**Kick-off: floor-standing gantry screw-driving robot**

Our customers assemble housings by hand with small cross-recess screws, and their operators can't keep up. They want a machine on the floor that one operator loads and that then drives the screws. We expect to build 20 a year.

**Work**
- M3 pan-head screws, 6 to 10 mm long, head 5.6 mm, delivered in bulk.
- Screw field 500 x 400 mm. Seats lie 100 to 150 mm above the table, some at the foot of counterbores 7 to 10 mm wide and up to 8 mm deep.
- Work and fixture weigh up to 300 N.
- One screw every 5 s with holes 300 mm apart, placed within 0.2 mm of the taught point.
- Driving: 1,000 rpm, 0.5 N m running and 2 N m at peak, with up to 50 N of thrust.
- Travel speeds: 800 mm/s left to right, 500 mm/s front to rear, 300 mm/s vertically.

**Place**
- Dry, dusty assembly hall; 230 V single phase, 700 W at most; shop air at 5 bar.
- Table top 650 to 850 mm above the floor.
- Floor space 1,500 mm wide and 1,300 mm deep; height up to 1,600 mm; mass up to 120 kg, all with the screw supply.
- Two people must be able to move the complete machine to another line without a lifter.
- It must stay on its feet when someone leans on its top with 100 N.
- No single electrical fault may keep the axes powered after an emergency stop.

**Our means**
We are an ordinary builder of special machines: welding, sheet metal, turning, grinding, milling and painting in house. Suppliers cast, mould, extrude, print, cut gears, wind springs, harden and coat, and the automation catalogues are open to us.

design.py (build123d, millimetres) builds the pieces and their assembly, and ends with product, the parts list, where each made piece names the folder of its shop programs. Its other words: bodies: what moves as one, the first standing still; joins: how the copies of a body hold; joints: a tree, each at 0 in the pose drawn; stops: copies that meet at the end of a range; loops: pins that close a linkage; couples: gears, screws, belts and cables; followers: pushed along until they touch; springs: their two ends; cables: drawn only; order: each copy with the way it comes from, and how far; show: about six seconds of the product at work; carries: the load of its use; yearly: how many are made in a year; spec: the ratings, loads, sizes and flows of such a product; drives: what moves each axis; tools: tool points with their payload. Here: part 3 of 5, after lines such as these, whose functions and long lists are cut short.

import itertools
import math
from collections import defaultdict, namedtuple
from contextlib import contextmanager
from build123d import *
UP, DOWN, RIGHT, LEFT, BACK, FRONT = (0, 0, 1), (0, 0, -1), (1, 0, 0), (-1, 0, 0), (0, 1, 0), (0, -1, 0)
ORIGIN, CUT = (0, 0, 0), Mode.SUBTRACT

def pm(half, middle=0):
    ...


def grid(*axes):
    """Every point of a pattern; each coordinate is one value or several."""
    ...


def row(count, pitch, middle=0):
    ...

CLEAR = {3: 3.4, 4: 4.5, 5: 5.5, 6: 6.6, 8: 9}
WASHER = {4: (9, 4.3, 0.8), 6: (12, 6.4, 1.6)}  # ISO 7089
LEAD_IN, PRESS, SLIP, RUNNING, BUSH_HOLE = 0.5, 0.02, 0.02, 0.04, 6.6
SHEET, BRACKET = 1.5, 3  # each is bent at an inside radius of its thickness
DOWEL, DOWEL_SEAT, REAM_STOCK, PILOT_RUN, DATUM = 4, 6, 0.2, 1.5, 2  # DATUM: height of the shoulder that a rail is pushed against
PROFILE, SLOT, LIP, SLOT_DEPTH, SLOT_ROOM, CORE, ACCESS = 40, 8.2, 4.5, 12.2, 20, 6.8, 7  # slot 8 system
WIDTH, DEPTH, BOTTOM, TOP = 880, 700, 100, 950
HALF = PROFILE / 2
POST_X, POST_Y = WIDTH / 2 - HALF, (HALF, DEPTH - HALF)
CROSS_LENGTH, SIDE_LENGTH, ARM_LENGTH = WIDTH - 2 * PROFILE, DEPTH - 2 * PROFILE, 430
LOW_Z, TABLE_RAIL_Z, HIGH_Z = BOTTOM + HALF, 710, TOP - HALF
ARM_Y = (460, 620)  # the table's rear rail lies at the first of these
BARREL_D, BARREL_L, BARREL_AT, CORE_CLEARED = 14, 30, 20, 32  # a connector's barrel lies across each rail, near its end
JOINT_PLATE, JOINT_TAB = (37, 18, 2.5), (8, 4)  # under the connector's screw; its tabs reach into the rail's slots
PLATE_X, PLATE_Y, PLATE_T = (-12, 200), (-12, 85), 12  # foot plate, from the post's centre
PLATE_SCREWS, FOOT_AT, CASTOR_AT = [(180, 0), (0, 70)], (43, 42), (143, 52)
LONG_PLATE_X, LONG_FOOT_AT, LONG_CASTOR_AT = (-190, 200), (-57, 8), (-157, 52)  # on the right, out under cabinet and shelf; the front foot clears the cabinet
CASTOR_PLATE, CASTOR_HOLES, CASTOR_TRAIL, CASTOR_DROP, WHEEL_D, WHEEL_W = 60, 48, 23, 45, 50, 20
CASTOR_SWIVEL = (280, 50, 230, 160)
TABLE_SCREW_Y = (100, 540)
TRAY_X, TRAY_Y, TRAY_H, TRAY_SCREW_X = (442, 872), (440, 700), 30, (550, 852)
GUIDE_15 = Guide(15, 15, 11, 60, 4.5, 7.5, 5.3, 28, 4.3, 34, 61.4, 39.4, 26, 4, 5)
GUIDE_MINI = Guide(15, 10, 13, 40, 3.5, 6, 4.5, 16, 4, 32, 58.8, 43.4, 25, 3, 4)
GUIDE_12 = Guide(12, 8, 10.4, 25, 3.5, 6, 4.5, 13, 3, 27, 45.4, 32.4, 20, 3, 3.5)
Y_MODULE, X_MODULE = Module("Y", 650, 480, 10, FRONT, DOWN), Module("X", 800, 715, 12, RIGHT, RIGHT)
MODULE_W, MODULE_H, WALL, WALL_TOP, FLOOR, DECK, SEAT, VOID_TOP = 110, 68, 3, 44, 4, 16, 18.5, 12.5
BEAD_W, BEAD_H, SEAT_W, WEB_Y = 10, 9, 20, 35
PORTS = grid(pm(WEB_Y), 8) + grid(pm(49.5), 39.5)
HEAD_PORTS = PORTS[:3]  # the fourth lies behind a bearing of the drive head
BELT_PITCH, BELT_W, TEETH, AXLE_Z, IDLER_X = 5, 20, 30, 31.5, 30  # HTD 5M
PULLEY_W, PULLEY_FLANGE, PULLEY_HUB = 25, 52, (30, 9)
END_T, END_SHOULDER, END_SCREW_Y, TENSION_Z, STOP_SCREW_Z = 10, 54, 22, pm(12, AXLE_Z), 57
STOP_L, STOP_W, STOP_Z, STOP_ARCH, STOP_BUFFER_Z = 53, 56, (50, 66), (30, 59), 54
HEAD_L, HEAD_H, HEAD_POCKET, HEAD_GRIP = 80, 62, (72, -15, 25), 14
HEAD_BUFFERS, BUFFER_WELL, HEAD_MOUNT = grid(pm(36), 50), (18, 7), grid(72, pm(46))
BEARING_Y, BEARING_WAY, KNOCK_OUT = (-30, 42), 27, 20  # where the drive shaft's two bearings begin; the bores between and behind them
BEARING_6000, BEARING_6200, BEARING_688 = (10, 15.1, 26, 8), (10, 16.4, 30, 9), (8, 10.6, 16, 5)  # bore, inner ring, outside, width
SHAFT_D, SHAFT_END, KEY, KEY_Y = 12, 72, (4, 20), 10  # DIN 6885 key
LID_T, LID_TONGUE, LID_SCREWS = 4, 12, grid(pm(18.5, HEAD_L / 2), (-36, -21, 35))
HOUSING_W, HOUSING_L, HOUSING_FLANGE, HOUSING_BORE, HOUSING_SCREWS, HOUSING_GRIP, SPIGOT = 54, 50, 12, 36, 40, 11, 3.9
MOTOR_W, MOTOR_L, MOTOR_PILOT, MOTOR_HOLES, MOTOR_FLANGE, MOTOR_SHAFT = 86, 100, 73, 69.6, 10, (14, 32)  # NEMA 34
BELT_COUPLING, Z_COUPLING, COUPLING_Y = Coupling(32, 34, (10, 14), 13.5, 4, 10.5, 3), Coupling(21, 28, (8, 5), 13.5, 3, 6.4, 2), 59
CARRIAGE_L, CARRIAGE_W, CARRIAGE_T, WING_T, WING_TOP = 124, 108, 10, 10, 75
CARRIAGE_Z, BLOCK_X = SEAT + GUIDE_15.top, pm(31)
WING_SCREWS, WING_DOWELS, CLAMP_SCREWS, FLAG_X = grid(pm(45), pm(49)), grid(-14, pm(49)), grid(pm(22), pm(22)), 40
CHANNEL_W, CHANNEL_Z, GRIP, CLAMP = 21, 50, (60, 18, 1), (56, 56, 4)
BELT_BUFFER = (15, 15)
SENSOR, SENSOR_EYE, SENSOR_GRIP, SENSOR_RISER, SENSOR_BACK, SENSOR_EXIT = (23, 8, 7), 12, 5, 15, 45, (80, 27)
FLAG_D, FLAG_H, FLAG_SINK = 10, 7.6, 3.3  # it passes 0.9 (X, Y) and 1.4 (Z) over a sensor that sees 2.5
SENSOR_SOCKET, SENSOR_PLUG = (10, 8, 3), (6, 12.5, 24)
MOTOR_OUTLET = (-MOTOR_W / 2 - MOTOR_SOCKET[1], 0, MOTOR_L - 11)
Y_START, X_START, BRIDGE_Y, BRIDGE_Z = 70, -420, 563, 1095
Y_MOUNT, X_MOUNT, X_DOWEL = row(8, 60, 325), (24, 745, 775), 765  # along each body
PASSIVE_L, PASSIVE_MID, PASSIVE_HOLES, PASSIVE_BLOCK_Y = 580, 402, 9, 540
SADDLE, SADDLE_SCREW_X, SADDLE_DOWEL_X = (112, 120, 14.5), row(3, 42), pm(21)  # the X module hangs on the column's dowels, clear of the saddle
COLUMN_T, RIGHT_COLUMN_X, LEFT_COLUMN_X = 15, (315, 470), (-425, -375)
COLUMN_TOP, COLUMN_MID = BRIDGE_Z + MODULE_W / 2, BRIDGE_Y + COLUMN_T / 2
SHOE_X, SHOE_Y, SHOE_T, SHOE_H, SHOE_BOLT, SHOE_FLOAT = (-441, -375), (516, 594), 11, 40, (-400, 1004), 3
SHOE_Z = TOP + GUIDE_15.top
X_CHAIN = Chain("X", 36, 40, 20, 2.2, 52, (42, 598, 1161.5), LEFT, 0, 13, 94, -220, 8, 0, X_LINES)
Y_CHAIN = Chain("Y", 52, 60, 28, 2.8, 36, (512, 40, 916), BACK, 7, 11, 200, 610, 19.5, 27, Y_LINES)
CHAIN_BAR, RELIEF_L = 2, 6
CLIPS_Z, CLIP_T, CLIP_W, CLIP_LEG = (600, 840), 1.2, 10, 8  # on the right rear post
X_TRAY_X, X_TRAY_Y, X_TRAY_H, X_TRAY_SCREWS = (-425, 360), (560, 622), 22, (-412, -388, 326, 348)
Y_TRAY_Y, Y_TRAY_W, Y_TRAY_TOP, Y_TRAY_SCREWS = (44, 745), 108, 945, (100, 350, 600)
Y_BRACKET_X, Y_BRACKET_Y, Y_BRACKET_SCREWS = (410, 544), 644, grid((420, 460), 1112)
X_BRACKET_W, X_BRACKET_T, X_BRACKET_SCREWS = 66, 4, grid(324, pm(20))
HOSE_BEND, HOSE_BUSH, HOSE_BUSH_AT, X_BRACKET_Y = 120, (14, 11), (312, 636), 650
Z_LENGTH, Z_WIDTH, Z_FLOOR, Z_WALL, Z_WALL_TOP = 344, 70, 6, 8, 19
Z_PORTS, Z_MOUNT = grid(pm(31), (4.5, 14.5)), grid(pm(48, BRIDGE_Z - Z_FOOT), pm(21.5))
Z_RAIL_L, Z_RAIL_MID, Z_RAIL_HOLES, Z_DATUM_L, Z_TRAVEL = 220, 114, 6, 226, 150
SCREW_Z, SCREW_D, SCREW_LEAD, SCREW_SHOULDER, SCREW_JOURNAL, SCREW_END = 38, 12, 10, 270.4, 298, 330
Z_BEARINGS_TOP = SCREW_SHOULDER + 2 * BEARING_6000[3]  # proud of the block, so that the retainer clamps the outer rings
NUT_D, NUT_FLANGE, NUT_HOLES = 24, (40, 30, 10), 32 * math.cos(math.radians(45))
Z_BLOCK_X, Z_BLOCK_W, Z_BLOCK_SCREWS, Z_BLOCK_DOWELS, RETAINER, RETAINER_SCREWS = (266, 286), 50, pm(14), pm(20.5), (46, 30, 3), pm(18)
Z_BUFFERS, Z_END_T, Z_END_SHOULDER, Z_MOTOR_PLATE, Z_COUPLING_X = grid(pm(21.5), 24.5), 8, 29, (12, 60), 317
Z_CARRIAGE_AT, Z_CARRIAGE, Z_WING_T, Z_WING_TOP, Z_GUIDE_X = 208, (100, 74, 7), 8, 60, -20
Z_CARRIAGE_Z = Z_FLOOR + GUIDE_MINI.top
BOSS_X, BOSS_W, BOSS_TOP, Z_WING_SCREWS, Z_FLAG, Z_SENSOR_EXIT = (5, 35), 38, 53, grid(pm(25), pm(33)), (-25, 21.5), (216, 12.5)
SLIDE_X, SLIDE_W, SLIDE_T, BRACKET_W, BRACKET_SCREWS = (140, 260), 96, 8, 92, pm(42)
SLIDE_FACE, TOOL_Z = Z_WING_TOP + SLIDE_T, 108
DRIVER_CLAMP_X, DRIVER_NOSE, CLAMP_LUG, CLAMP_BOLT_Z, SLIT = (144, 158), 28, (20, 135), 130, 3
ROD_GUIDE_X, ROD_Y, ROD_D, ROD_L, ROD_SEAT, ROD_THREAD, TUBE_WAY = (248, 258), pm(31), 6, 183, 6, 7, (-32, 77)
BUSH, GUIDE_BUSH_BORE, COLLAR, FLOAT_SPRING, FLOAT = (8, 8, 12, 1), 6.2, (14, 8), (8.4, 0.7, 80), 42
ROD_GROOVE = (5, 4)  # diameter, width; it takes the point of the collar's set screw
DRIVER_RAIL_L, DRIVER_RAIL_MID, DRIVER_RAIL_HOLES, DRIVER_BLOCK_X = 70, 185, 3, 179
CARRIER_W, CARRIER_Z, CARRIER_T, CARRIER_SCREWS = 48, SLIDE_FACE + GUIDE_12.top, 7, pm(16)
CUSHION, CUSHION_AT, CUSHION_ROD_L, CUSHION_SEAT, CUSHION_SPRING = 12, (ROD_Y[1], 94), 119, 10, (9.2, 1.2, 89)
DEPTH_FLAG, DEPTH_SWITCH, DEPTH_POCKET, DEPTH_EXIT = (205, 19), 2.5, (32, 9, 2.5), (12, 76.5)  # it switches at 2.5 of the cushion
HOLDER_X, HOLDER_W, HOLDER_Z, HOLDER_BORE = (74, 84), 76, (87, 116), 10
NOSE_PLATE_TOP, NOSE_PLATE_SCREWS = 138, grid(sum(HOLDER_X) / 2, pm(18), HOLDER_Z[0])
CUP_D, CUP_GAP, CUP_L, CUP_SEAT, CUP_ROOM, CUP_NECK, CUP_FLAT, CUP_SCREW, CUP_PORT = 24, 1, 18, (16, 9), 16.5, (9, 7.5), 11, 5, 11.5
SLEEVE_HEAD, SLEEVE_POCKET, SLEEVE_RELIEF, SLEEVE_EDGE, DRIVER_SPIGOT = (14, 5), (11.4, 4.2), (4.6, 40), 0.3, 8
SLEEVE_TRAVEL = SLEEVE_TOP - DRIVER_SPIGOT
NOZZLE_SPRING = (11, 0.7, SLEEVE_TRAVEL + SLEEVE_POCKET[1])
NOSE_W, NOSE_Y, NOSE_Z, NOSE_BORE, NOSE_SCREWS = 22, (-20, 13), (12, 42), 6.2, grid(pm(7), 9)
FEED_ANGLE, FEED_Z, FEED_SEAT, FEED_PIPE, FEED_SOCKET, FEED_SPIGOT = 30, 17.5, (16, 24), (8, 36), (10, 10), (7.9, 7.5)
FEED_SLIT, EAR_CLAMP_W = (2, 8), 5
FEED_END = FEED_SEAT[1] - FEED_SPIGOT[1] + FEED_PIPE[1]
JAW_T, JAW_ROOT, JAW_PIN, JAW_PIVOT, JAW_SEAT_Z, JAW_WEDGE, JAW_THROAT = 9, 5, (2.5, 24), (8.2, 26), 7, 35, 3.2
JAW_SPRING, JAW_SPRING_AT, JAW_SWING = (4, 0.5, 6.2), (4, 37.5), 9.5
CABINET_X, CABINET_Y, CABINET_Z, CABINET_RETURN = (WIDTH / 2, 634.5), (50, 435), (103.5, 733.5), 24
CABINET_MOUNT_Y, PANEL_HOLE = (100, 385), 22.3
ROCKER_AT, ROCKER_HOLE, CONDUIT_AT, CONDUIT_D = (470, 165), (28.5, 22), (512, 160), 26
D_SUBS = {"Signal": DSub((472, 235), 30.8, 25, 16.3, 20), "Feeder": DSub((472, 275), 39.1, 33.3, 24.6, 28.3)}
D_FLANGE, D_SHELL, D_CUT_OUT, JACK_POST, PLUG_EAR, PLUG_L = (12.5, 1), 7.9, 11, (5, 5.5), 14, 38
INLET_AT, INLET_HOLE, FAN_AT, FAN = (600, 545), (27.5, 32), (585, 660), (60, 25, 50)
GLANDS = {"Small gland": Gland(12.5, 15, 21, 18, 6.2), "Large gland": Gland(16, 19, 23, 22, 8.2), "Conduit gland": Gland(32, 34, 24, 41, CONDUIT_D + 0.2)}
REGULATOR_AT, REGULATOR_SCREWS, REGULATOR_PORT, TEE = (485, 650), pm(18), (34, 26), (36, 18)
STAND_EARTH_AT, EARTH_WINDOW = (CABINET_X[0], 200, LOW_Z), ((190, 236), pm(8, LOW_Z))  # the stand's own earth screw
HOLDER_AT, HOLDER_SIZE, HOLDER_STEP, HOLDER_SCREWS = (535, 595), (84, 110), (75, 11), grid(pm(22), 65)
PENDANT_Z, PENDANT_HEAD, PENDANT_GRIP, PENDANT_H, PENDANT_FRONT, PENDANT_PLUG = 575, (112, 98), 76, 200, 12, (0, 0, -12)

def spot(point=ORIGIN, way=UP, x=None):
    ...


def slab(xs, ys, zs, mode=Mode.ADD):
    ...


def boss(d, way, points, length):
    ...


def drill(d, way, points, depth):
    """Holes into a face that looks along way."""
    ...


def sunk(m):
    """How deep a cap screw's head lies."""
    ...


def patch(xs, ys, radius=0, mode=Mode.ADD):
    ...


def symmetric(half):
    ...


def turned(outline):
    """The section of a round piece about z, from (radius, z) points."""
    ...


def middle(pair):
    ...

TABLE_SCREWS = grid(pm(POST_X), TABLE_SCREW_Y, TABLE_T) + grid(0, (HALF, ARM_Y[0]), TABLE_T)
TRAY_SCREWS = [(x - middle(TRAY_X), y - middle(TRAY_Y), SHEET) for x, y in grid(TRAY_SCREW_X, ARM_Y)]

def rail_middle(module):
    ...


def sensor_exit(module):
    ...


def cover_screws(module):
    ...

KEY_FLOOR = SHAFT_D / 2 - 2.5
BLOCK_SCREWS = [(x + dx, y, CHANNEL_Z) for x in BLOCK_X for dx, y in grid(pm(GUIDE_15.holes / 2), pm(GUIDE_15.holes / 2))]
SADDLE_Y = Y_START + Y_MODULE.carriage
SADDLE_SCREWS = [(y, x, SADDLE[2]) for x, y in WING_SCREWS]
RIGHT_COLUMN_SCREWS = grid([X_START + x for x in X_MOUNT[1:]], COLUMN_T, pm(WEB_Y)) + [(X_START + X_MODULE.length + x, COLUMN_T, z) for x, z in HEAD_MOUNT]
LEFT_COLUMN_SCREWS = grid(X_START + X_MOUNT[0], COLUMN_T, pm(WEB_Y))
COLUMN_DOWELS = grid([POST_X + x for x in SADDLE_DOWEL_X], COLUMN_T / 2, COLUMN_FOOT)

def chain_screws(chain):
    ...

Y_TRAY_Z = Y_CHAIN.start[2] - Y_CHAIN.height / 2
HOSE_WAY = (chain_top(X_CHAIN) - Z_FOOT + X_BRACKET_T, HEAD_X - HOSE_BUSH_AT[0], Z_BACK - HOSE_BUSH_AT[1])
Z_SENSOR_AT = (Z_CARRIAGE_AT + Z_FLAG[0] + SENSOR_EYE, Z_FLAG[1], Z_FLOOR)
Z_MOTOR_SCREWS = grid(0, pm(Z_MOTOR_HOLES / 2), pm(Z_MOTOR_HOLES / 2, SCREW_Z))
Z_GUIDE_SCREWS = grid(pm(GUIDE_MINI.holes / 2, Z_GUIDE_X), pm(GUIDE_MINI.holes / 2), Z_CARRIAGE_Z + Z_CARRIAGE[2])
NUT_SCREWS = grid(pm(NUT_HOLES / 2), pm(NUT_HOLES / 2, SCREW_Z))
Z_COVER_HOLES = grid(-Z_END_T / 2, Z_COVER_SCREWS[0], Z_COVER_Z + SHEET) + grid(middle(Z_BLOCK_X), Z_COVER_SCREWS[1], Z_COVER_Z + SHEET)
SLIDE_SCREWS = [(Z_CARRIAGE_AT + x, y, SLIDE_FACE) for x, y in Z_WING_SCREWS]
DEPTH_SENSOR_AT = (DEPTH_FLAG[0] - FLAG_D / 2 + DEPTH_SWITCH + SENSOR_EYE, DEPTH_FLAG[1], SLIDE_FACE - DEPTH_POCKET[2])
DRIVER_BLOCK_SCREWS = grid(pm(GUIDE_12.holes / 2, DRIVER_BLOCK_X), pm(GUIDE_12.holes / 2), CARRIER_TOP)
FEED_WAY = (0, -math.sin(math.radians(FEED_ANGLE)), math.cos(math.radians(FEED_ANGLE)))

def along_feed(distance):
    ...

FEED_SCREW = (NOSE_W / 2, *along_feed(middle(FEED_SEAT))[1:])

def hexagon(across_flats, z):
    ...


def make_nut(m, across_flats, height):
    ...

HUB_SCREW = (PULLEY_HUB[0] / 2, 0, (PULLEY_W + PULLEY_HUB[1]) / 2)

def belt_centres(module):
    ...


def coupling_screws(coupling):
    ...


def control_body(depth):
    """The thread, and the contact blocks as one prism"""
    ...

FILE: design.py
def make_selector_switch():
    with BuildPart() as switch:
        revolve(turned([(0, 0), (17, 0), (15, 8), (0, 8)]))
        slab(pm(14), pm(3), (8, 20))
        control_body(40)
    return switch.part


def make_buzzer():
    with BuildPart() as buzzer:
        revolve(turned([(0, 0), (15, 0), (14, 9), (3, 9), (3, 7), (0, 7)]))
        control_body(34)
    return buzzer.part


def snap_body(hole, depth):
    """The part behind a panel, with a barb on two sides."""
    slab(pm(hole[0] / 2 - 0.1), pm(hole[1] / 2 - 0.1), (-depth, 0))
    with BuildSketch(Plane.XZ, mode=Mode.PRIVATE) as barbs:
        Polygon(*symmetric([(hole[0] / 2 + 0.5, -SHEET), (hole[0] / 2 - 0.1, -SHEET - 6)]), align=None)
    extrude(barbs.sketch, amount=4, both=True)


def make_power_switch():
    with BuildPart() as switch:
        slab(pm(15.5), pm(12.5), (0, 2))
        with BuildSketch(Plane.XZ):
            Polygon((-12, 2), (12, 2), (12, 8), (0, 4.5), (-12, 3.5), align=None)
        extrude(amount=9.5, both=True)
        snap_body(ROCKER_HOLE, 28)
    return switch.part


def make_mains_inlet():
    with BuildPart() as inlet:
        slab(pm(15.5), pm(18), (0, 3))
        snap_body(INLET_HOLE, 28)
        slab(pm(12), pm(8, 5), (-13, 3), CUT)
        slab(pm(12), pm(4, -10.2), (3, 3.5))  # fuse drawer
        for x, y in ((-7, 3), (7, 3), (0, 7)):
            slab(pm(1, x), pm(2, y), (-13, 0))
    return inlet.part


def make_gland(name):
    thread, flats, height, _, bore = GLANDS[name]
    r = flats / 2 - 0.2
    with BuildPart() as gland:
        extrude(hexagon(flats, 0), amount=5)
        revolve(turned([(0, -7), (thread / 2, -7), (thread / 2, 5), (r, 5), (r, height - 4), (r - 2, height), (0, height)]))
        Hole(bore / 2)
    return gland.part


def make_gland_nut(name):
    return make_nut(GLANDS[name].thread, GLANDS[name].nut, 5)


def clip_eye(d):
    return (CLIP_LEG + d / 2, 0, CLIP_T + d / 2)


def make_cable_clip(d):
    """About its screw; the cable runs along y."""
    x, _, z = clip_eye(d)
    with BuildPart() as clip:
        with BuildSketch(Plane.XZ):
            patch((-5, x), (0, 2 * CLIP_T))
            with Locations((x, z)):
                Circle(z)
                Circle(d / 2, mode=CUT)
        extrude(amount=CLIP_W / 2, both=True)
        drill(4.4, DOWN, [ORIGIN], 2 * CLIP_T)
    return clip.part


def make_cable_bush(length):
    r = (BUSH_HOLE + 0.09) / 2
    with BuildPart() as bush:
        revolve(turned([(2.2, -length), (r, -length), (r, 0), (4.5, 0), (4.5, 1), (2.2, 1)]))
    return bush.part


def make_hose_bush():
    r, bore, t = HOSE_BUSH[0] / 2 - 0.1, HOSE_BUSH[1] / 2, X_BRACKET_T
    with BuildPart() as bush:
        revolve(turned([(bore, -t - 3), (r - 0.4, -t - 3), (r + 0.4, -t), (r, -t), (r, 0), (r + 2, 0), (r + 2, 1.5), (bore + 1, 1.5), (bore, 0.5)]))
        with BuildSketch():  # four sprung fingers
            with PolarLocations(r, 4):
                Rectangle(r, 2)
        extrude(amount=-t - 3, mode=CUT)
    return bush.part


FAN_THREADS = grid(pm(FAN[2] / 2), pm(FAN[2] / 2), 0)


def make_fan():
    with BuildPart() as fan:
        with BuildSketch():
            RectangleRounded(FAN[0], FAN[0], 4)
            Circle(FAN[0] / 2 - 1.5, mode=CUT)
            Circle(15)
        extrude(amount=FAN[1])
        with BuildSketch():  # struts
            with PolarLocations(22, 3):
                Rectangle(15, 3)
        extrude(amount=3)
        with Locations((0, 0, 14)), PolarLocations(20, 7):
            Box(13, 1.2, 18, rotation=(40, 0, 0))
        drill(4, DOWN, FAN_THREADS, 10)
    return fan.part


def make_filter_regulator():
    with BuildPart() as regulator:
        slab(pm(25), (0, 2), (-20, 45))
        slab(pm(20), (2, 46), pm(20))
        boss(26, UP, [(0, 28, 20)], 38)
        boss(34, DOWN, [(0, 26, -20)], 70)
        boss(36, BACK, [(0, 46, 0)], 16)  # gauge
        x, y = REGULATOR_PORT
        boss(14, RIGHT, [(-x, y, 0)], 2 * x)
        slab((-x - 24, 2 - x), pm(14, y), pm(14))  # the shut-off valve, which vents all behind it, and its knob
        boss(24, BACK, [(-x - 11, y + 14, 0)], 14)
        for side, port in ((-1, x + 24), (1, x)):
            drill(8, (side, 0, 0), [(side * port, y, 0)], 14)  # push-in ports for 8 mm tube
        drill(CLEAR[4], FRONT, grid(REGULATOR_SCREWS, 0, 38), 2)
    return regulator.part


def make_air_tee():
    run, branch = TEE
    with BuildPart() as tee:
        boss(8 + PRESS, LEFT, [ORIGIN], 14)
        boss(12, RIGHT, [ORIGIN], run)
        boss(11.5, DOWN, [(run / 2, 0, 0)], branch)
    return tee.part


def d_shape(d_sub, more=0):
    long, half = d_sub.shell / 2 + more, D_SHELL / 2 + more
    with BuildSketch() as shape:
        Polygon(*symmetric([(long - 2 * half * math.tan(math.radians(10)), -half), (long, half)]), align=None)
        fillet(shape.vertices(), 2 + more)
    return shape.sketch


def make_signal_socket(d_sub):
    with BuildPart() as socket:
        with BuildSketch():
            RectangleRounded(d_sub.flange, D_FLANGE[0], 1)
        extrude(amount=D_FLANGE[1])
        extrude(d_shape(d_sub), amount=D_FLANGE[1] + JACK_POST[1] - 0.2)
        slab(pm(d_sub.cut_out / 2 - 0.4), pm(D_CUT_OUT / 2 - 0.3), (-10, 0))
        drill(3.1, DOWN, grid(pm(d_sub.holes / 2), 0, 0), D_FLANGE[1])
    return socket.part


def make_jack_post():
    with BuildPart() as post:
        extrude(hexagon(JACK_POST[0], 0), amount=JACK_POST[1])
        boss(3, DOWN, [ORIGIN], 7)
        drill(3, UP, [(0, 0, JACK_POST[1])], 4.8)
    return post.part


def make_thumbscrew():
    with BuildPart() as screw:
        boss(6, UP, [ORIGIN], 13)
        boss(3, DOWN, [ORIGIN], PLUG_EAR + 4)
    return screw.part


def plug_hood(d_sub):
    side = d_sub.holes / 2
    with BuildPart() as hood:
        with BuildSketch(Plane.XZ):
            Polygon(*symmetric([(side + 3.5, 0), (side + 3.5, PLUG_EAR), (side - 3.5, PLUG_EAR), (side - 5.5, 28)]), align=None)
        extrude(amount=7.5, both=True)
        boss(9, UP, [ORIGIN], PLUG_L)
    return hood.part


def make_signal_plug(d_sub):
    """About the face that is drawn onto the jack posts."""
    with BuildPart() as plug:
        add(plug_hood(d_sub))
        extrude(d_shape(d_sub, 0.6), amount=0.3 - JACK_POST[1])
        extrude(d_shape(d_sub, 0.1), amount=-JACK_POST[1], mode=CUT)
        drill(3.2, DOWN, grid(pm(d_sub.holes / 2), 0, 0), PLUG_EAR)
    return plug.part


def make_pendant_plug():
    """It comes with the pendant, and is drawn as one solid with its thumbscrews"""
    with BuildPart() as plug:
        add(plug_hood(D_SUBS["Signal"]))
        boss(6, UP, grid(pm(D_SUBS["Signal"].holes / 2), 0, PLUG_EAR), 13)
    return plug.part


# ---- The pendant, about the foot of its front face; x to the right, y up, z toward the operator
RUN_KEYS = [(-8, 80, 0), (23, 67, 0)]


def make_pendant_case():
    head, grip, neck = PENDANT_HEAD[0] / 2, PENDANT_GRIP / 2, PENDANT_H - PENDANT_HEAD[1]
    tongue = PENDANT_FRONT - CABINET_Y[0] + HOLDER_STEP[1]
    with BuildPart() as case:
        with BuildSketch() as outline:
            Polygon(*symmetric([(grip - 2, 0), (grip, neck), (head - 2, neck + 14), (head, PENDANT_H)]), align=None)
            fillet(outline.vertices(), 9)
        extrude(amount=-24)
        fillet(case.edges().group_by(Axis.Z)[-1], 3)
        with BuildSketch(Plane.XY.offset(-24)):
            patch(pm(head - 7), (neck + 12, PENDANT_H - 5), 4)
        extrude(amount=-9)
        slab(pm(HOLDER_SIZE[0] / 2 + 0.3), (neck, HOLDER_AT[1] + HOLDER_SIZE[1] - PENDANT_Z), pm(SHEET / 2 + 0.1, tongue), CUT)
        slab(pm(37), (124, 178), (-1.5, 0), CUT)
        with BuildSketch():  # jog keys
            with Locations(*[p for p in grid(row(3, 15, -8), (66, 80, 94)) if p != RUN_KEYS[0][:2]]):
                Rectangle(11, 9)
        extrude(amount=1)
        add([make_pendant_number_keys(), make_pendant_function_keys()], mode=CUT)
        with Locations(*RUN_KEYS):
            add(make_pendant_run_key(), mode=CUT)
    return case.part


def make_pendant_screen():
    with BuildPart() as screen:
        slab(pm(36.8), (124.2, 177.8), (-1.5, -0.5))
    return screen.part


def key_mat(places, depth):
    """Rubber keys that stand through the case from a mat behind its face."""
    xs, ys = zip(*places)
    with BuildPart() as keys:
        with BuildSketch(Plane.XY.offset(-depth)):
            with Locations(*places):
                RectangleRounded(12, 9.5, 2)
        extrude(amount=depth + 1.2)
        slab((min(xs) - 1, max(xs) + 1), (min(ys) - 1, max(ys) + 1), (-depth, 1 - depth))
    return keys.part


def make_pendant_number_keys():
    return key_mat(grid(row(3, 15, -8), row(4, 12, 35)) + grid(row(3, 22), 110), 7)


def make_pendant_function_keys():
    return key_mat(grid(23, row(4, 12, 35) + [82, 94]), 5)


def make_pendant_run_key():
    return key_mat([(0, 0)], 3)


def make_pendant_handle():
    with BuildPart() as handle:
        with BuildSketch(Plane.XY.offset(-8)) as outline:
            Polygon(*symmetric([(35, PENDANT_H), (29, PENDANT_H + 25)]), align=None)
            fillet(outline.vertices().group_by(Axis.Y)[-1], 8)
            with Locations((0, PENDANT_H + 11)):
                SlotOverall(46, 11, mode=CUT)
        extrude(amount=-8)
    return handle.part


# ---- Assembly
PLACES, BODIES, FASTENERS = defaultdict(list), defaultdict(list), {}
ORDER, JOINS, JOINTS, STOPS, COUPLES, LOOPS, FOLLOWERS, SPRINGS = ([] for _ in range(8))
CAP, BUTTON, SUNK = ("Cap screw", "ISO4762"), ("Button screw", "ISO7380"), ("Countersunk screw", "ISO10642")
# Thread lock goes on what turns, shakes or keeps a setting
LOCKED, LOCKED_CAP = ("Thread lock button screw", "ISO7380"), ("Thread lock cap screw", "ISO4762")
GRUB, HEXAGON = ("Thread lock set screw", "ISO4026"), ("Thread lock hexagon screw", "ISO4017")


def against(way):
    return tuple(-v for v in way)


def beyond(points, way, distance):
    return [tuple(a + distance * b for a, b in zip(p, way)) for p in points]


def join(copies, other, how):
    JOINS.extend([copy, other, how] for copy in copies)


class Fitter(namedtuple("Fitter", "frame body steps")):
    """Sets copies down in a sub-assembly's own axes, and notes the order in which they go in."""

    def at(self, *where):
        return self._replace(frame=self.frame * spot(*where))

    def on(self, body):
        return self._replace(body=body)

    def point(self, p=ORIGIN):
        return [round(v, 4) + 0 for v in (self.frame * Pos(p)).position]

    def way(self, v):
        return [round(a - b, 3) + 0 for a, b in zip(self.point(v), self.point())]

    def place(self, name, points=(ORIGIN,), way=UP, x=None):
        first = len(PLACES[name])
        PLACES[name] += [self.frame * spot(p, way, x) for p in points]
        copies = [f"{name}-{first + k + 1}" for k in range(len(points))]
        BODIES[self.body] += copies
        return copies

    def fit(self, copies, way, travel=60):
        self.steps.append({"put": copies, "from": self.way(way), "travel": travel} if any("put" in step for step in self.steps) else {"put": copies})
        return copies

    def put(self, name, points=(ORIGIN,), way=UP, x=None, come=None, travel=60):
        return self.fit(self.place(name, points, way, x), come or way, travel)

    def screws(self, kind, m, length, way, points):
        name = f"{kind[0]} M{m}x{length}"
        FASTENERS[name] = {"bought": f"{kind[1]} M{m}x{length}"}
        return self.put(name, points, way, travel=length + 10)

    def bearing(self, name, point, way, inner, outer, come=None):
        return self.fit(self.on(inner).place(f"{name} inner ring", [point], way) + self.on(outer).place(f"{name} outer ring", [point], way), come or way, 90)

    def by_way_of(self, *moves):
        """The last copies came in round a corner; the moves lead from their place outward."""
        self.steps[-1] = {"put": self.steps[-1]["put"], "path": [self.way(move) for move in moves]}

    def hinge(self, body, point, axis, **more):
        JOINTS.append({"name": body, "type": "hinge", "on": self.body, "moves": body, "at": self.point(point), "axis": self.way(axis), **more})
        return self.on(body)

    def slide(self, name, body, point, axis, limits):
        JOINTS.append({"name": name, "type": "slide", "on": self.body, "moves": body, "at": self.point(point), "axis": self.way(axis), "range": limits})
        return self.on(body)

    @contextmanager
    def bench(self, name, way, travel=60):
        """What is built aside, and then goes in as one."""
        steps = []
        yield self._replace(steps=steps)
        ORDER.append({"group": name, "steps": steps})
        self.fit([f"@{name}"], way, travel)


def fit_rail(fitter, name, start, way, length, nuts=(), mouth=UP):
    """A rail, with the slot nuts of what is screwed to it later; mouth: the face that has the barrels' holes."""
    fitter.put(name, [start], way, tuple(Vector(mouth).cross(Vector(way))))
    for m, face, points in nuts:
        fitter.put(f"Slot nut M{m}", beyond(points, face, -LIP), face, way, come=way, travel=length)


def fit_connectors(fitter, start, way, length, mouth=UP, slot=UP, ends=2):
    """slot: the way that the slot runs which they slide into."""
    for outward, end in ((against(way), [start]), (way, beyond([start], way, length)))[:ends]:
        fitter.put("Joint barrel", beyond(end, outward, -BARREL_AT), mouth, way)
        fitter.put("Joint plate", beyond(end, outward, LIP), outward, slot)
        fitter.screws(LOCKED, 8, 35, outward, beyond(end, outward, LIP + JOINT_PLATE[2]))


def fit_joined_rail(fitter, name, start, way, length, nuts, mouth=UP, **more):
    fit_rail(fitter, name, start, way, length, nuts, mouth)
    fit_connectors(fitter, start, way, length, mouth, **more)


def fit_stand(shop):
    (along, _), (_, across) = PLATE_SCREWS
    table_z, outside = TABLE_RAIL_Z + HALF, WIDTH / 2
    shop.put("Post", grid(pm(POST_X), POST_Y, BOTTOM))
    for label, y in zip(("front", "rear"), POST_Y):
        with shop.bench(f"lower {label} rail", DOWN) as bench:
            fit_joined_rail(bench, "Cross rail", (-CROSS_LENGTH / 2, y, LOW_Z), RIGHT, CROSS_LENGTH, [(6, DOWN, grid(pm(POST_X - along), y, BOTTOM))])
    under = (POST_Y[0] + across, POST_Y[1] - across)
    with shop.bench("lower left rail", DOWN) as bench:
        fit_joined_rail(bench, "Side rail", (-POST_X, PROFILE, LOW_Z), BACK, SIDE_LENGTH, [(6, DOWN, grid(-POST_X, under, BOTTOM))])
    with shop.bench("lower right rail", DOWN) as bench:
        fit_rail(bench, "Drilled side rail", (POST_X, PROFILE, LOW_Z), BACK, SIDE_LENGTH, [(6, DOWN, grid(POST_X, under, BOTTOM)), (6, RIGHT, [(outside, CABINET_MOUNT_Y[0], LOW_Z)])])
        bench.put("Earthing slot nut", beyond([STAND_EARTH_AT], LEFT, LIP), RIGHT, BACK, come=BACK, travel=SIDE_LENGTH)
        bench.put("Slot nut M6", [(outside - LIP, CABINET_MOUNT_Y[1], LOW_Z)], RIGHT, BACK, come=BACK, travel=SIDE_LENGTH)
        for label, y in zip(("front", "rear"), ARM_Y):
            with bench.bench(f"{label} shelf arm", BACK, 250) as arm:
                fit_joined_rail(arm, "Shelf arm", (outside, y, LOW_Z), RIGHT, ARM_LENGTH, [(6, UP, grid(TRAY_SCREW_X, y, LOW_Z + HALF))], DOWN, slot=BACK, ends=1)
        fit_connectors(bench, (POST_X, PROFILE, LOW_Z), BACK, SIDE_LENGTH)
    with shop.bench("table frame", UP, 300) as bench:
        fit_joined_rail(bench, "Cross rail", (-CROSS_LENGTH / 2, ARM_Y[0], TABLE_RAIL_Z), RIGHT, CROSS_LENGTH, [(6, UP, [(0, ARM_Y[0], table_z)])], slot=BACK)
        for label, x, more in (("left", -POST_X, []), ("right", POST_X, [(6, RIGHT, grid(outside, CABINET_MOUNT_Y, TABLE_RAIL_Z))])):
            with bench.bench(f"{label} table rail", FRONT, 250) as side:
                fit_rail(side, "Drilled side rail", (x, PROFILE, TABLE_RAIL_Z), BACK, SIDE_LENGTH, [(6, UP, grid(x, TABLE_SCREW_Y, table_z)), *more])
            fit_connectors(bench, (x, PROFILE, TABLE_RAIL_Z), BACK, SIDE_LENGTH)
    with shop.bench("front table rail", UP, 300) as bench:
        fit_joined_rail(bench, "Cross rail", (-CROSS_LENGTH / 2, HALF, TABLE_RAIL_Z), RIGHT, CROSS_LENGTH, [(6, UP, [(0, HALF, table_z)])], FRONT)
    table = shop.at((0, 0, table_z))
    table.put("Table", travel=300)
    table.screws(SUNK, 6, 20, UP, TABLE_SCREWS)
    left = [(4, UP, grid(-POST_X, row(PASSIVE_HOLES, GUIDE_15.pitch, PASSIVE_MID), TOP))]
    right = [(4, UP, grid(POST_X, [Y_START + y for y in Y_MOUNT], TOP)), (6, RIGHT, grid(outside, Y_TRAY_SCREWS, HIGH_Z))]
    for label, x, nuts, inward in (("left", -POST_X, left, RIGHT), ("right", POST_X, right, LEFT)):
        with shop.bench(f"upper {label} rail", UP) as bench:
            fit_joined_rail(bench, "Side rail", (x, PROFILE, HIGH_Z), BACK, SIDE_LENGTH, nuts, inward)
    clips = grid(POST_X, DEPTH, CLIPS_Z)
    shop.put("Slot nut M4", beyond(clips, FRONT, LIP), BACK, UP, come=UP, travel=400)
    shop.put("Motor cable clip", clips, BACK, LEFT)
    shop.put("Sensor cable clip", beyond(clips, BACK, 2 * CLIP_T), BACK, RIGHT)
    shop.put("Washer M4", beyond(clips, BACK, 4 * CLIP_T), BACK)
    shop.screws(BUTTON, 4, 16, BACK, beyond(clips, BACK, 4 * CLIP_T + WASHER[4][2]))
    for cap, post in zip(shop.put("End cap", grid(pm(POST_X), HALF, TOP)), ("Post-1", "Post-3")):
        join([cap], post, "press")
    for number, ((x, y), swivel) in enumerate(zip(grid(pm(POST_X), POST_Y), CASTOR_SWIVEL), 1):
        fit_corner(shop.at((x, y, 0)), number, -math.copysign(1, x), math.copysign(1, DEPTH / 2 - y), math.radians(swivel))
    tray = shop.at((middle(TRAY_X), middle(TRAY_Y), LOW_Z + HALF))
    tray.put("Feeder tray")
    tray.screws(BUTTON, 6, 12, UP, TRAY_SCREWS)


def fit_corner(corner, number, inward_x, inward_y, swivel):
    """The machine works on its feet, and is wheeled with them wound up. It is heavy on the right, so feet and castors stand further out there."""
    def inside(points, z):
        return [(inward_x * x, inward_y * y, z) for x, y in points]

    under = BOTTOM - PLATE_T
    plate, foot_at, castor_at = ("Long foot plate", LONG_FOOT_AT, LONG_CASTOR_AT) if inward_x < 0 else ("Foot plate", FOOT_AT, CASTOR_AT)
    corner.put(plate, [(0, 0, BOTTOM - PLATE_T / 2)], (0, 0, inward_x * inward_y), (inward_x, 0, 0), come=DOWN)
    corner.screws(BUTTON, 8, 25, DOWN, [(0, 0, under)])
    corner.put("Washer M6", inside(PLATE_SCREWS, under), DOWN)
    corner.screws(CAP, 6, 25, DOWN, inside(PLATE_SCREWS, under - WASHER[6][2]))
    castor = corner.at(*inside([castor_at], under))
    fork = castor.hinge(f"castor {number}", ORIGIN, UP).at(ORIGIN, UP, (math.cos(swivel), math.sin(swivel), 0))
    axle = (-CASTOR_TRAIL, 0, -CASTOR_DROP)
    wheel = fork.hinge(f"castor wheel {number}", axle, BACK)
    corner.fit(castor.place("Castor plate") + fork.place("Castor fork") + wheel.place("Castor wheel", [axle], BACK), DOWN)
    for x, y in grid(pm(CASTOR_HOLES / 2), pm(CASTOR_HOLES / 2)):
        castor.screws(BUTTON, 6, 12, DOWN, [(x, y, -2)])
        castor.by_way_of((0, 0, -12), (x, y, 0), (0, 0, -70))
    corner.fit(corner.place("Levelling foot", inside([foot_at], 0)) + corner.place("Foot pad", inside([foot_at], 0)), DOWN)
    corner.put("Nut M12", inside([foot_at], BOTTOM))

def fit_guide_rail(fitter, name, guide, holes, screw_length):
    fitter.put(name)
    fitter.screws(CAP, guide.thread, screw_length, UP, grid(row(holes, guide.pitch), 0, guide.height - guide.sink))


def fit_flag(fitter, point):
    fitter.put("Sensor flag", [point], DOWN)
    fitter.screws(LOCKED_CAP, 3, 10, DOWN, beyond([point], DOWN, FLAG_H - FLAG_SINK))


def fit_sensor_plug(fitter, point, way, arm):
    fitter.put("Sensor socket", [point], way, arm)
    fitter.put("Sensor plug", beyond([point], way, SENSOR_SOCKET[2]), way, arm)


def fit_dowels(fitter, length, points, way, into):
    join(fitter.put(f"Dowel {DOWEL}x{length}", beyond(points, way, -DOWEL_SEAT), way), into, "press")


def fit_coupling(fitter, name, coupling, screw_length, come):
    with fitter.bench(f"{fitter.body} coupling", come) as bench:
        copy, = bench.put(name)
        bench.screws(CAP, coupling.screw, screw_length, RIGHT, coupling_screws(coupling))
    return copy


def module_range(module):
    reach = BELT_BUFFER[1] + CARRIAGE_L / 2
    return [STOP_L + reach - module.carriage, module.length + BUFFER_WELL[1] - reach - module.carriage]


def fit_module(base, module, moving):
    """Everything of a belt module that goes onto its body."""
    axis, fixed = module.name.lower(), base.body
    head_axle, idler_axle = (module.length + HEAD_L / 2, 0, AXLE_Z), (IDLER_X, 0, AXLE_Z)
    carriage = base.slide(axis, moving, (module.carriage, 0, CARRIAGE_Z), RIGHT, module_range(module)).at((module.carriage, 0, 0))
    rotor = base.hinge(f"{axis} rotor", head_axle, BACK).at(head_axle, BACK, UP)
    idler = base.hinge(f"{axis} idler", idler_axle, BACK)

    fit_guide_rail(base.at((rail_middle(module), 0, SEAT)), f"{module.name} guide rail", GUIDE_15, module.rail_holes, 16)
    for x in BLOCK_X:
        carriage.put("Guide block", [(x, 0, SEAT)], come=RIGHT, travel=250)
    sensor = base.at((module.length - SENSOR_BACK, WEB_Y, DECK))
    sensor.put("Sensor riser")
    sensor.put("Home sensor", [(0, 0, SENSOR_RISER)])
    sensor.screws(BUTTON, 3, 25, UP, [(0, 0, SENSOR_RISER + SENSOR_GRIP)])
    fit_sensor_plug(base, sensor_exit(module), BACK, module.lead)
    with carriage.bench(f"{axis} carriage", UP) as bench:
        slider, = bench.put("Belt carriage")
        fit_dowels(bench, 20, [(*p, WING_TOP) for p in WING_DOWELS], UP, slider)
        fit_flag(bench, (FLAG_X, WEB_Y, CARRIAGE_Z))
    carriage.screws(LOCKED, 4, 8, UP, BLOCK_SCREWS)
    grip, = carriage.put("Belt grip")

    with base.at(idler_axle, BACK, UP).bench(f"{axis} tensioner", RIGHT) as bench:
        idler_pulley, = bench.on(idler.body).put("Idler pulley")
        for side, way in ((1, UP), (-1, DOWN)):
            shoulder = (0, 0, side * (PULLEY_W / 2 - BEARING_6000[3]))
            if way == DOWN:
                bench.put("Bearing spacer", [shoulder], come=DOWN)
            join(bench.bearing("Bearing 6000", shoulder, way, fixed, idler.body)[1:], idler_pulley, "press")
        bench.put("Idler axle")
        for side, way in ((1, UP), (-1, DOWN)):
            bench.put("Idler spacer", [(0, 0, side * PULLEY_W / 2)], way)
            bench.put("Idler cheek", [(0, 0, side * END_SCREW_Y)], (side, 0, 0), BACK, come=way)
    base.put("End plate", travel=80)
    base.screws(CAP, 4, 16, LEFT, [(sunk(4) - END_T, *p) for p in PORTS])
    base.screws(LOCKED_CAP, 5, 20, LEFT, grid(sunk(5) - END_T, pm(END_SCREW_Y), TENSION_Z))
    with base.bench(f"{axis} stop", UP) as bench:
        bench.put("Stop block")
        near = bench.put("Belt axis buffer", grid(STOP_L, pm(END_SCREW_Y), STOP_BUFFER_Z), RIGHT)
    base.screws(CAP, 5, 16, LEFT, grid(sunk(5) - END_T, pm(END_SCREW_Y), STOP_SCREW_Z))

    head = base.at((module.length, 0, 0))
    with head.bench(f"{axis} drive", RIGHT) as bench:
        bench.put("Drive head")
        far = bench.put("Belt axis buffer", [(BUFFER_WELL[1], *p) for p in HEAD_BUFFERS], LEFT)
        turning = rotor._replace(steps=bench.steps)
        still = turning.on(fixed)
        far_inner, _ = still.bearing("Bearing 6000", (0, 0, BEARING_Y[0]), UP, rotor.body, fixed)
        pulley, = turning.put("Drive pulley", come=RIGHT)
        with turning.bench(f"{axis} shaft", UP, 100) as keyed:
            shaft, = keyed.put("Drive shaft")
            keyed.put("Key", [(KEY_FLOOR, 0, KEY_Y)], RIGHT, UP)
            near_inner, _ = keyed.bearing("Bearing 6200", (0, 0, BEARING_Y[1]), UP, rotor.body, fixed)
        turning.screws(GRUB, 4, 6, RIGHT, [(KEY_FLOOR + KEY[0] + 6, 0, HUB_SCREW[2])])
        join([far_inner, near_inner], shaft, "press")
        still.put("Coupling housing", [(0, 0, MODULE_W / 2)])
        still.screws(CAP, 5, 20, UP, grid(pm(HOUSING_SCREWS / 2), pm(HOUSING_SCREWS / 2), MODULE_W / 2 + HOUSING_GRIP))
        face = [(0, 0, MODULE_W / 2 + HOUSING_L)]
        with turning.bench(f"{axis} motor", UP) as motor:  # the coupling is clamped to the motor first, and to the drive shaft through the window
            _, motor_shaft = motor.fit(motor.on(fixed).place("Axis motor", face, UP, module.motor_x) + motor.place("Axis motor shaft", face), UP)
            coupling = fit_coupling(motor.at((0, 0, COUPLING_Y)), "Belt axis coupling", BELT_COUPLING, 12, DOWN)
        still.screws(CAP, 5, 20, UP, grid(pm(MOTOR_HOLES / 2), pm(MOTOR_HOLES / 2), face[0][2] + MOTOR_FLANGE))
        still.at(*face, UP, module.motor_x).put("Motor plug", [MOTOR_OUTLET], LEFT)
        join([shaft, motor_shaft], coupling, "clamp")
    head.screws(CAP, 4, 25, RIGHT, [(HEAD_GRIP, *p) for p in HEAD_PORTS])
    head.by_way_of((HEAD_L + 25, 0, 0))

    belt, = base.place(f"{module.name} belt", [(IDLER_X + belt_centres(module) / 2, BELT_W / 2, AXLE_Z)], FRONT, RIGHT)
    base.steps.append({"put": [belt], "in_place": "threaded"})
    clamp = carriage.at((0, 0, CARRIAGE_Z + CARRIAGE_T))
    clamp.put("Belt clamp")
    clamp.screws(HEXAGON, 4, 10, UP, [(*p, CLAMP[2]) for p in CLAMP_SCREWS])  # a flat spanner reaches them under the saddle or the head plate
    head.put("Head lid", [(0, 0, HEAD_H)])
    head.screws(BUTTON, 4, 10, UP, [(*p, HEAD_H + LID_T) for p in LID_SCREWS])
    base.put(f"{module.name} cover")
    base.screws(BUTTON, 3, 6, UP, cover_screws(module))

    STOPS.extend({"joint": axis, "at": end, "between": [slider, buffers[0]]} for end, buffers in zip(module_range(module), (near, far)))
    COUPLES.append({"follows": rotor.body, "drive": axis, "ratio": 360 / (TEETH * BELT_PITCH), "between": [pulley, grip], "belt": belt})
    COUPLES.append({"follows": idler.body, "drive": rotor.body, "between": [idler_pulley, pulley], "belt": belt})


def fit_gantry(shop):
    y_module = shop.at((POST_X, Y_START, TOP), UP, BACK)
    y_module.put("Y body")
    y_module.screws(SUNK, 4, 12, UP, grid(Y_MOUNT, 0, FLOOR))
    fit_module(y_module, Y_MODULE, "bridge")
    fit_guide_rail(shop.at((-POST_X, PASSIVE_MID, TOP), UP, BACK), "Passive guide rail", GUIDE_15, PASSIVE_HOLES, 20)

    bridge = shop.on("bridge")
    beam = (0, BRIDGE_Y, BRIDGE_Z)
    bridge.put("Guide block", [(-POST_X, PASSIVE_BLOCK_Y, TOP)], UP, BACK, come=BACK, travel=180)
    foot = bridge.at((-POST_X, PASSIVE_BLOCK_Y, SHOE_Z))
    foot.put("Passive foot")
    slots = grid(pm(GUIDE_15.holes / 2), pm(GUIDE_15.holes / 2), SHOE_T)
    foot.put("Washer M4", slots)
    foot.screws(CAP, 4, 16, UP, beyond(slots, UP, WASHER[4][2]))
    bridge.put("Left column", [beam])
    bridge.screws(BUTTON, 8, 25, FRONT, [(SHOE_BOLT[0], BRIDGE_Y, SHOE_BOLT[1])])
    seat_at = (POST_X, SADDLE_Y, TOP + WING_TOP)
    with bridge.bench("right column", UP) as bench:
        column, = bench.put("Right column", [beam])
        fit_dowels(bench.at(beam), 20, COLUMN_DOWELS, DOWN, column)
        bench.put("Saddle", [seat_at], come=DOWN)
        bench.at(seat_at).screws(CAP, 6, 20, DOWN, grid(SADDLE_SCREW_X, COLUMN_MID - SADDLE_Y, sunk(6)))
    bridge.at(seat_at).screws(CAP, 5, 20, UP, beyond(SADDLE_SCREWS, DOWN, sunk(5)))
    with bridge.at((X_START, BRIDGE_Y, BRIDGE_Z), FRONT, RIGHT).bench("x module", UP, 100) as bench:
        body, = bench.put("X body")
        fit_dowels(bench, 20, grid(X_DOWEL, pm(WEB_Y), 0), DOWN, body)
        fit_module(bench, X_MODULE, "head")
    bridge.at(beam).screws(CAP, 5, 25, BACK, LEFT_COLUMN_SCREWS + RIGHT_COLUMN_SCREWS)


def fit_z_module(base):
    """The ball screw is fixed at the top, in two angular-contact bearings. The end plate is tightened with the nut run down to it."""
    axis = (0, 0, SCREW_Z)
    carriage = base.slide("z", "slide", (Z_CARRIAGE_AT, 0, Z_CARRIAGE_Z), RIGHT, [-Z_TRAVEL, 0]).at((Z_CARRIAGE_AT, 0, 0))
    rotor = base.hinge("z rotor", axis, RIGHT).at(axis, RIGHT, UP)
    base.put("Z body")
    base.screws(CAP, 4, 12, UP, [(*p, Z_FLOOR) for p in Z_MOUNT])
    fit_guide_rail(base.at((Z_RAIL_MID, 0, Z_FLOOR)), "Z guide rail", GUIDE_MINI, Z_RAIL_HOLES, 10)
    base.put("Home sensor", [Z_SENSOR_AT], UP, LEFT)
    base.screws(BUTTON, 3, 10, UP, beyond([Z_SENSOR_AT], UP, SENSOR_GRIP))
    fit_sensor_plug(base, (Z_SENSOR_EXIT[0], Z_WIDTH / 2, Z_SENSOR_EXIT[1]), BACK, LEFT)
    carriage.put("Z guide block", [(Z_GUIDE_X, 0, Z_FLOOR)], come=LEFT, travel=240)
    with carriage.bench("z carriage", UP) as bench:
        slider, = bench.put("Z carriage")
        fit_flag(bench, (*Z_FLAG, Z_CARRIAGE_Z))
    carriage.screws(CAP, 3, 10, UP, Z_GUIDE_SCREWS)
    screw, nut = base.fit(rotor.place("Ball screw") + carriage.place("Ball nut", [(BOSS_X[1], 0, SCREW_Z)], RIGHT, UP), RIGHT, 360)
    carriage.screws(CAP, 4, 20, RIGHT, [(BOSS_X[1] + NUT_FLANGE[2], *p) for p in NUT_SCREWS])

    with base.at((Z_BLOCK_X[0], 0, 0)).bench("z bearing block", RIGHT, 100) as bench:
        block, = bench.put("Z bearing block")
        upper = bench.put("Buffer", [(0, *p) for p in Z_BUFFERS], LEFT)
    fit_dowels(base, 12, grid(middle(Z_BLOCK_X), Z_BLOCK_DOWELS, Z_FLOOR), DOWN, block)
    base.screws(CAP, 4, 16, DOWN, grid(middle(Z_BLOCK_X), Z_BLOCK_SCREWS, 0))
    for k in range(2):
        rotor.bearing("Bearing 7000", (0, 0, SCREW_SHOULDER + k * BEARING_6000[3]), UP, rotor.body, base.body)
    base.put("Bearing retainer", [(Z_BEARINGS_TOP, 0, SCREW_Z)], RIGHT, BACK)
    base.screws(LOCKED_CAP, 3, 10, RIGHT, grid(Z_BEARINGS_TOP + RETAINER[2], RETAINER_SCREWS, SCREW_Z))
    rotor.put("Bearing lock nut", [(0, 0, Z_BEARINGS_TOP)])
    with base.bench("z end plate", LEFT) as bench:
        bench.put("Z end plate")
        join(bench.bearing("Bearing 688", axis, LEFT, rotor.body, base.body, come=RIGHT)[:1], screw, "press")
        lower = bench.put("Buffer", [(0, *p) for p in Z_BUFFERS], RIGHT)
    base.screws(BUTTON, 4, 16, LEFT, [(-Z_END_T, *p) for p in Z_PORTS])

    coupling = fit_coupling(rotor.at((0, 0, Z_COUPLING_X)), "Z coupling", Z_COUPLING, 8, UP)
    face = Z_LENGTH + Z_MOTOR_PLATE[0]
    with base.bench("z motor", RIGHT) as bench:
        bench.put("Z motor plate", [(Z_LENGTH, 0, 0)])
        motor = bench.at((face, 0, SCREW_Z), RIGHT, UP)
        _, motor_shaft = motor.fit(motor.place("Z motor") + motor.on(rotor.body).place("Z motor shaft"), UP)
        bench.screws(CAP, 3, 16, LEFT, beyond(Z_MOTOR_SCREWS, RIGHT, Z_LENGTH))
    base.screws(CAP, 4, 20, RIGHT, [(face, *p) for p in Z_PORTS])
    base.put("Z cover")
    base.screws(BUTTON, 3, 6, UP, Z_COVER_HOLES)
    bracket, = base.put("X chain bracket", come=DOWN)
    join(base.put("Hose bush", [HOSE_WAY], RIGHT), bracket, "snap")
    base.screws(LOCKED, 4, 10, DOWN, [(*p, -X_BRACKET_T) for p in X_BRACKET_SCREWS])

    join([screw, motor_shaft], coupling, "clamp")
    STOPS.extend({"joint": "z", "at": end, "between": [slider, buffers[0]]} for end, buffers in ((-Z_TRAVEL, lower), (0, upper)))
    COUPLES.append({"follows": rotor.body, "drive": "z", "ratio": -360 / SCREW_LEAD, "between": [screw, nut], "unit": True})


def fit_nose(nose):
    body, = nose.put("Nose body")
    pipe, = nose.put("Feed pipe", [along_feed(FEED_END - FEED_PIPE[1])], FEED_WAY)
    nose.screws(GRUB, 4, 6, RIGHT, [(FEED_SPIGOT[0] / 2 + 6, *FEED_SCREW[1:])])
    join(nose.put("Ear clamp", [along_feed(FEED_END - EAR_CLAMP_W)], FEED_WAY, RIGHT), pipe, "clamp")
    for name, outward in (("right jaw", RIGHT), ("left jaw", LEFT)):
        side = nose.at(ORIGIN, UP, outward)
        root, height = JAW_SPRING_AT
        spring, = side.put("Jaw spring", [(root, 0, height)], RIGHT)
        jaw, = side.hinge(name, (JAW_PIVOT[0], 0, JAW_PIVOT[1]), FRONT, range=[0, JAW_SWING]).put("Jaw", come=RIGHT)
        SPRINGS.append({"copy": spring, "from": [nose.body, side.point((root, 0, height))], "to": [name, side.point((root + JAW_SPRING[2], 0, height))]})
        FOLLOWERS.append({"joint": name, "between": [jaw, "Suction nozzle-1"], "toward": -1})  # the screw's head parts them first
        STOPS.append({"joint": name, "at": JAW_SWING, "between": [jaw, body]})
    join(nose.put("Jaw pin", grid(pm(JAW_PIVOT[0]), -JAW_PIN[1] / 2, JAW_PIVOT[1]), BACK, RIGHT), body, "press")


def fit_driver_mount(slide):
    """The cushion spring and the driver's weight keep 38 to 50 N on the screw while it runs down. A sensor tells when it is home."""
    mount = slide.slide("cushion", "driver", (DRIVER_BLOCK_X, 0, CARRIER_Z), RIGHT, [0, CUSHION])
    with slide.bench("slide", UP) as bench:
        bench.put("Slide plate")
        fit_guide_rail(bench.at((DRIVER_RAIL_MID, 0, SLIDE_FACE)), "Driver guide rail", GUIDE_12, DRIVER_RAIL_HOLES, 8)
        bench.on(mount.body).put("Driver guide block", [(DRIVER_BLOCK_X, 0, SLIDE_FACE)], come=LEFT, travel=140)
        bench.put("Depth sensor", [DEPTH_SENSOR_AT], UP, LEFT)
        bench.screws(BUTTON, 3, 10, UP, beyond([DEPTH_SENSOR_AT], UP, SENSOR_GRIP))
    slide.screws(CAP, 4, 10, UP, beyond(SLIDE_SCREWS, DOWN, sunk(4)))
    with mount.bench("driver mount", UP) as bench:
        clamp, = bench.put("Driver clamp", [(DRIVER_CLAMP_X[0], 0, 0)])
        bushes = bench.put("Rod bush", grid(DRIVER_CLAMP_X[1], ROD_Y, TOOL_Z), RIGHT)
        join(bushes, clamp, "press")
        carrier, = bench.put("Driver carrier", come=DOWN)
        bench.screws(CAP, 4, 16, DOWN, grid(middle(DRIVER_CLAMP_X), CARRIER_SCREWS, CARRIER_Z))
        fit_flag(bench, (*DEPTH_FLAG, CARRIER_Z))
        bench.put("Cushion rod", [(DRIVER_CLAMP_X[1] - CUSHION_SEAT, *CUSHION_AT)], RIGHT, travel=130)
        bench.screws(LOCKED_CAP, 3, 10, LEFT, [(DRIVER_CLAMP_X[0], *CUSHION_AT)])
    mount.screws(LOCKED_CAP, 3, 10, UP, DRIVER_BLOCK_SCREWS)
    return mount, clamp, bushes, carrier


def fit_driver(mount, clamp):
    driver = mount.at((DRIVER_CLAMP_X[0], 0, TOOL_Z), RIGHT, FRONT)
    spindle = driver.hinge("spindle", ORIGIN, DOWN)
    sleeve = driver.slide("sleeve", "sleeve", (0, 0, -CUP_L), UP, [0, SLEEVE_TRAVEL])
    case = [copy for part in ("nose", "ring", "case", "lever", "switch", "plug") for copy in driver.place(f"Driver {part}")]
    driver.fit(case + spindle.place("Driver spindle") + spindle.place("Driver bit"), UP, 200)
    mount.screws(CAP, 3, 20, BACK, [(middle(DRIVER_CLAMP_X), CLAMP_LUG[0] / 2, CLAMP_BOLT_Z)])
    join(case[:1], clamp, "clamp")
    low, high = grid(0, 0, (-DRIVER_SPIGOT - NOZZLE_SPRING[2], -DRIVER_SPIGOT))
    with driver.bench("suction nozzle", DOWN, 90) as bench:
        cup, = bench.put("Nozzle holder")
        bench.put("Vacuum elbow", [(0, CUP_FLAT, -CUP_PORT)], BACK, RIGHT)
        nozzle, = bench.on(sleeve.body).put("Suction nozzle", travel=90)
        spring, = bench.put("Nozzle spring", [low])
    driver.screws(GRUB, 4, 4, FRONT, [(0, (SLIP - CUP_SEAT[0]) / 2 - 4, -CUP_SCREW)])
    SPRINGS.append({"copy": spring, "from": [sleeve.body, driver.point(low)], "to": [driver.body, driver.point(high)]})
    STOPS.extend([{"joint": "sleeve", "at": 0, "between": [nozzle, cup]}, {"joint": "sleeve", "at": SLEEVE_TRAVEL, "between": [nozzle, case[0]]}])
    return cup


def fit_tool(slide):
    """The nose lands on its legs and rides up with its rods. Sleeve and bit push the screw through the jaws, and up to 9 into a well."""
    collar_x, guide_x = DRIVER_CLAMP_X[1] + BUSH[3], ROD_GUIDE_X[0] - BUSH[3]
    mount, clamp, bushes, carrier = fit_driver_mount(slide)
    nose = mount.slide("float", "nose", (collar_x, 0, TOOL_Z), RIGHT, [0, FLOAT])
    cup = fit_driver(mount, clamp)
    with nose.bench("nose", LEFT, 200) as bench:
        fit_nose(bench.at((HOLDER_X[0] - NOSE_Z[1], 0, TOOL_Z), RIGHT, FRONT))
        holder, = bench.put("Nose holder", [(HOLDER_X[0], 0, 0)], come=RIGHT)
        bench.screws(LOCKED_CAP, 3, 10, RIGHT, [(HOLDER_X[1] - sunk(4), x, TOOL_Z - y) for x, y in NOSE_SCREWS])
        bench.put("Float rod", grid(HOLDER_X[1] - ROD_SEAT, ROD_Y, TOOL_Z), RIGHT)
        bench.screws(LOCKED_CAP, 3, 10, LEFT, grid(HOLDER_X[0], ROD_Y, TOOL_Z))
        bench.put("Nose plate", come=DOWN)
        bench.screws(LOCKED, 3, 10, DOWN, beyond(NOSE_PLATE_SCREWS, DOWN, BRACKET))
    collars = nose.put("Stop collar", grid(collar_x, ROD_Y, TOOL_Z), RIGHT, UP, travel=120)
    nose.screws(GRUB, 4, 4, UP, grid(collar_x + COLLAR[1] / 2, ROD_Y, TOOL_Z + ROD_GROOVE[0] / 2 + 4))
    for name, body, seats in (("Float spring", nose.body, grid(collar_x + COLLAR[1], ROD_Y, TOOL_Z)), ("Cushion spring", mount.body, [(DRIVER_CLAMP_X[1], *CUSHION_AT)])):
        for spring, (x, y, z) in zip(slide.put(name, seats, RIGHT, travel=120), seats):
            SPRINGS.append({"copy": spring, "from": [body, slide.point((x, y, z))], "to": [slide.body, slide.point((guide_x, y, z))]})

    with slide.bench("rod guide", RIGHT, 200) as bench:  # it goes over the three rods, which set it in line before it is screwed down
        guide, = bench.put("Rod guide", [(ROD_GUIDE_X[0], 0, 0)])
        join(bench.put("Guide bush", grid(ROD_GUIDE_X[0], ROD_Y, TOOL_Z) + [(ROD_GUIDE_X[0], *CUSHION_AT)], LEFT), guide, "press")
        join(bench.put("Tube bush", [(ROD_GUIDE_X[1], *TUBE_WAY)], RIGHT), guide, "press")
    slide.screws(CAP, 4, 16, DOWN, grid(middle(ROD_GUIDE_X), BRACKET_SCREWS, Z_WING_TOP))
    fit_sensor_plug(slide, (ROD_GUIDE_X[1], *DEPTH_EXIT), RIGHT, FRONT)
    top = (ROD_GUIDE_X[1], *CUSHION_AT)
    collar, = mount.put("Stop collar", [top], RIGHT, BACK)
    mount.screws(GRUB, 4, 4, BACK, [(top[0] + COLLAR[1] / 2, top[1] + ROD_GROOVE[0] / 2 + 4, top[2])])
    STOPS.extend([{"joint": "cushion", "at": 0, "between": [collar, guide]}, {"joint": "cushion", "at": CUSHION, "between": [carrier, guide]}])
    STOPS.extend([{"joint": "float", "at": 0, "between": [collars[0], bushes[0]]}, {"joint": "float", "at": FLOAT, "between": [holder, cup]}])


def chain_turns(chain, shift=0):
    """The angle at each rolling link's pin, with the moving end so far along the chain's heading."""
    pitch, reach = chain.pitch, chain.reach + shift - (chain.lying + 1) * chain.pitch
    lower_run, radius = (reach + chain.rolling * pitch - math.pi * chain.gap / 2) / 2, chain.gap / 2

    def swept(s):
        bent = min(max(s - lower_run, 0), math.pi * radius)
        return bent**2 / (2 * radius) + math.pi * max(s - lower_run - bent, 0)

    for _ in range(30):
        slopes = [(swept((k + 1) * pitch) - swept(k * pitch)) / pitch for k in range(chain.rolling)]
        lower_run += (reach - pitch * sum(map(math.cos, slopes))) / 2
        radius += (chain.gap - pitch * sum(map(math.sin, slopes))) / 2
    return [math.degrees(b - a) for a, b in itertools.pairwise([0, *slopes])]


def fit_chain(fitter, chain, moving, sheets, first_held):
    """Gives each link's own axes, for the lines that run through it."""
    links = [fitter.at(chain.start, UP, chain.heading)]
    pin, turns = (chain.pitch, 0, 0), chain_turns(chain)
    for _ in range(chain.lying):
        links.append(links[-1].at(pin))
    for k, turn in enumerate([*turns, 180 - sum(turns)], 1):
        if k <= chain.rolling:
            link = links[-1].hinge(f"{chain.name.lower()} link {k}", pin, FRONT, range=[round(-turn, 2), round(chain.most - turn, 2)], limp=True)
        else:
            link = links[-1].on(moving)
            LOOPS.append({"between": [links[-1].body, moving], "at": link.point(pin), "axis": link.way(FRONT)})
        c, s = math.cos(math.radians(turn)), math.sin(math.radians(turn))
        links.append(link.at(pin, (-s, 0, c), (c, 0, s)))
    for k, link in enumerate(links):
        copies = link.place(f"{chain.name} chain {'link' if 0 < k < len(links) - 1 else 'end'}")
        fitter.steps.append({"put": copies, "in_place": "threaded"})  # each link snaps onto the pins of the one before
        if k in (first_held, len(links) - 2):
            join(link.put(f"{chain.name} strain relief", [((chain.pitch - RELIEF_L) / 2, 0, 0)], come=RIGHT, travel=25), copies[0], "press")
    for end, sheet in zip((links[0], links[-1]), sheets):
        end.screws(LOCKED, 4, 10, UP, chain_screws(chain))
        end.by_way_of((0, 0, 2 * chain.height))
        end.put("Nut M4", beyond(chain_screws(chain), DOWN, CHAIN_BAR + sheet), DOWN, travel=20)
    return links


def fit_chains(shop):
    tray = shop.at((WIDTH / 2, 0, Y_TRAY_Z))
    tray.put("Y chain tray", come=RIGHT)
    tray.screws(BUTTON, 6, 12, RIGHT, grid(BRACKET, Y_TRAY_SCREWS, HIGH_Z - Y_TRAY_Z))
    bridge = shop.on("bridge")
    bridge.put("Y chain bracket", [(0, BRIDGE_Y, BRIDGE_Z)], come=BACK)
    bridge.screws(LOCKED, 4, 10, BACK, [(x, BRIDGE_Y + COLUMN_T + BRACKET, z) for x, z in Y_BRACKET_SCREWS])
    bridge.put("X chain tray", [(0, BRIDGE_Y, COLUMN_TOP)], come=BACK, travel=80)
    bridge.screws(LOCKED, 4, 10, UP, grid(X_TRAY_SCREWS, COLUMN_MID, COLUMN_TOP + SHEET))
    return fit_chain(shop, Y_CHAIN, "bridge", (BRACKET, BRACKET), 2), fit_chain(bridge, X_CHAIN, "head", (SHEET, X_BRACKET_T), 1)
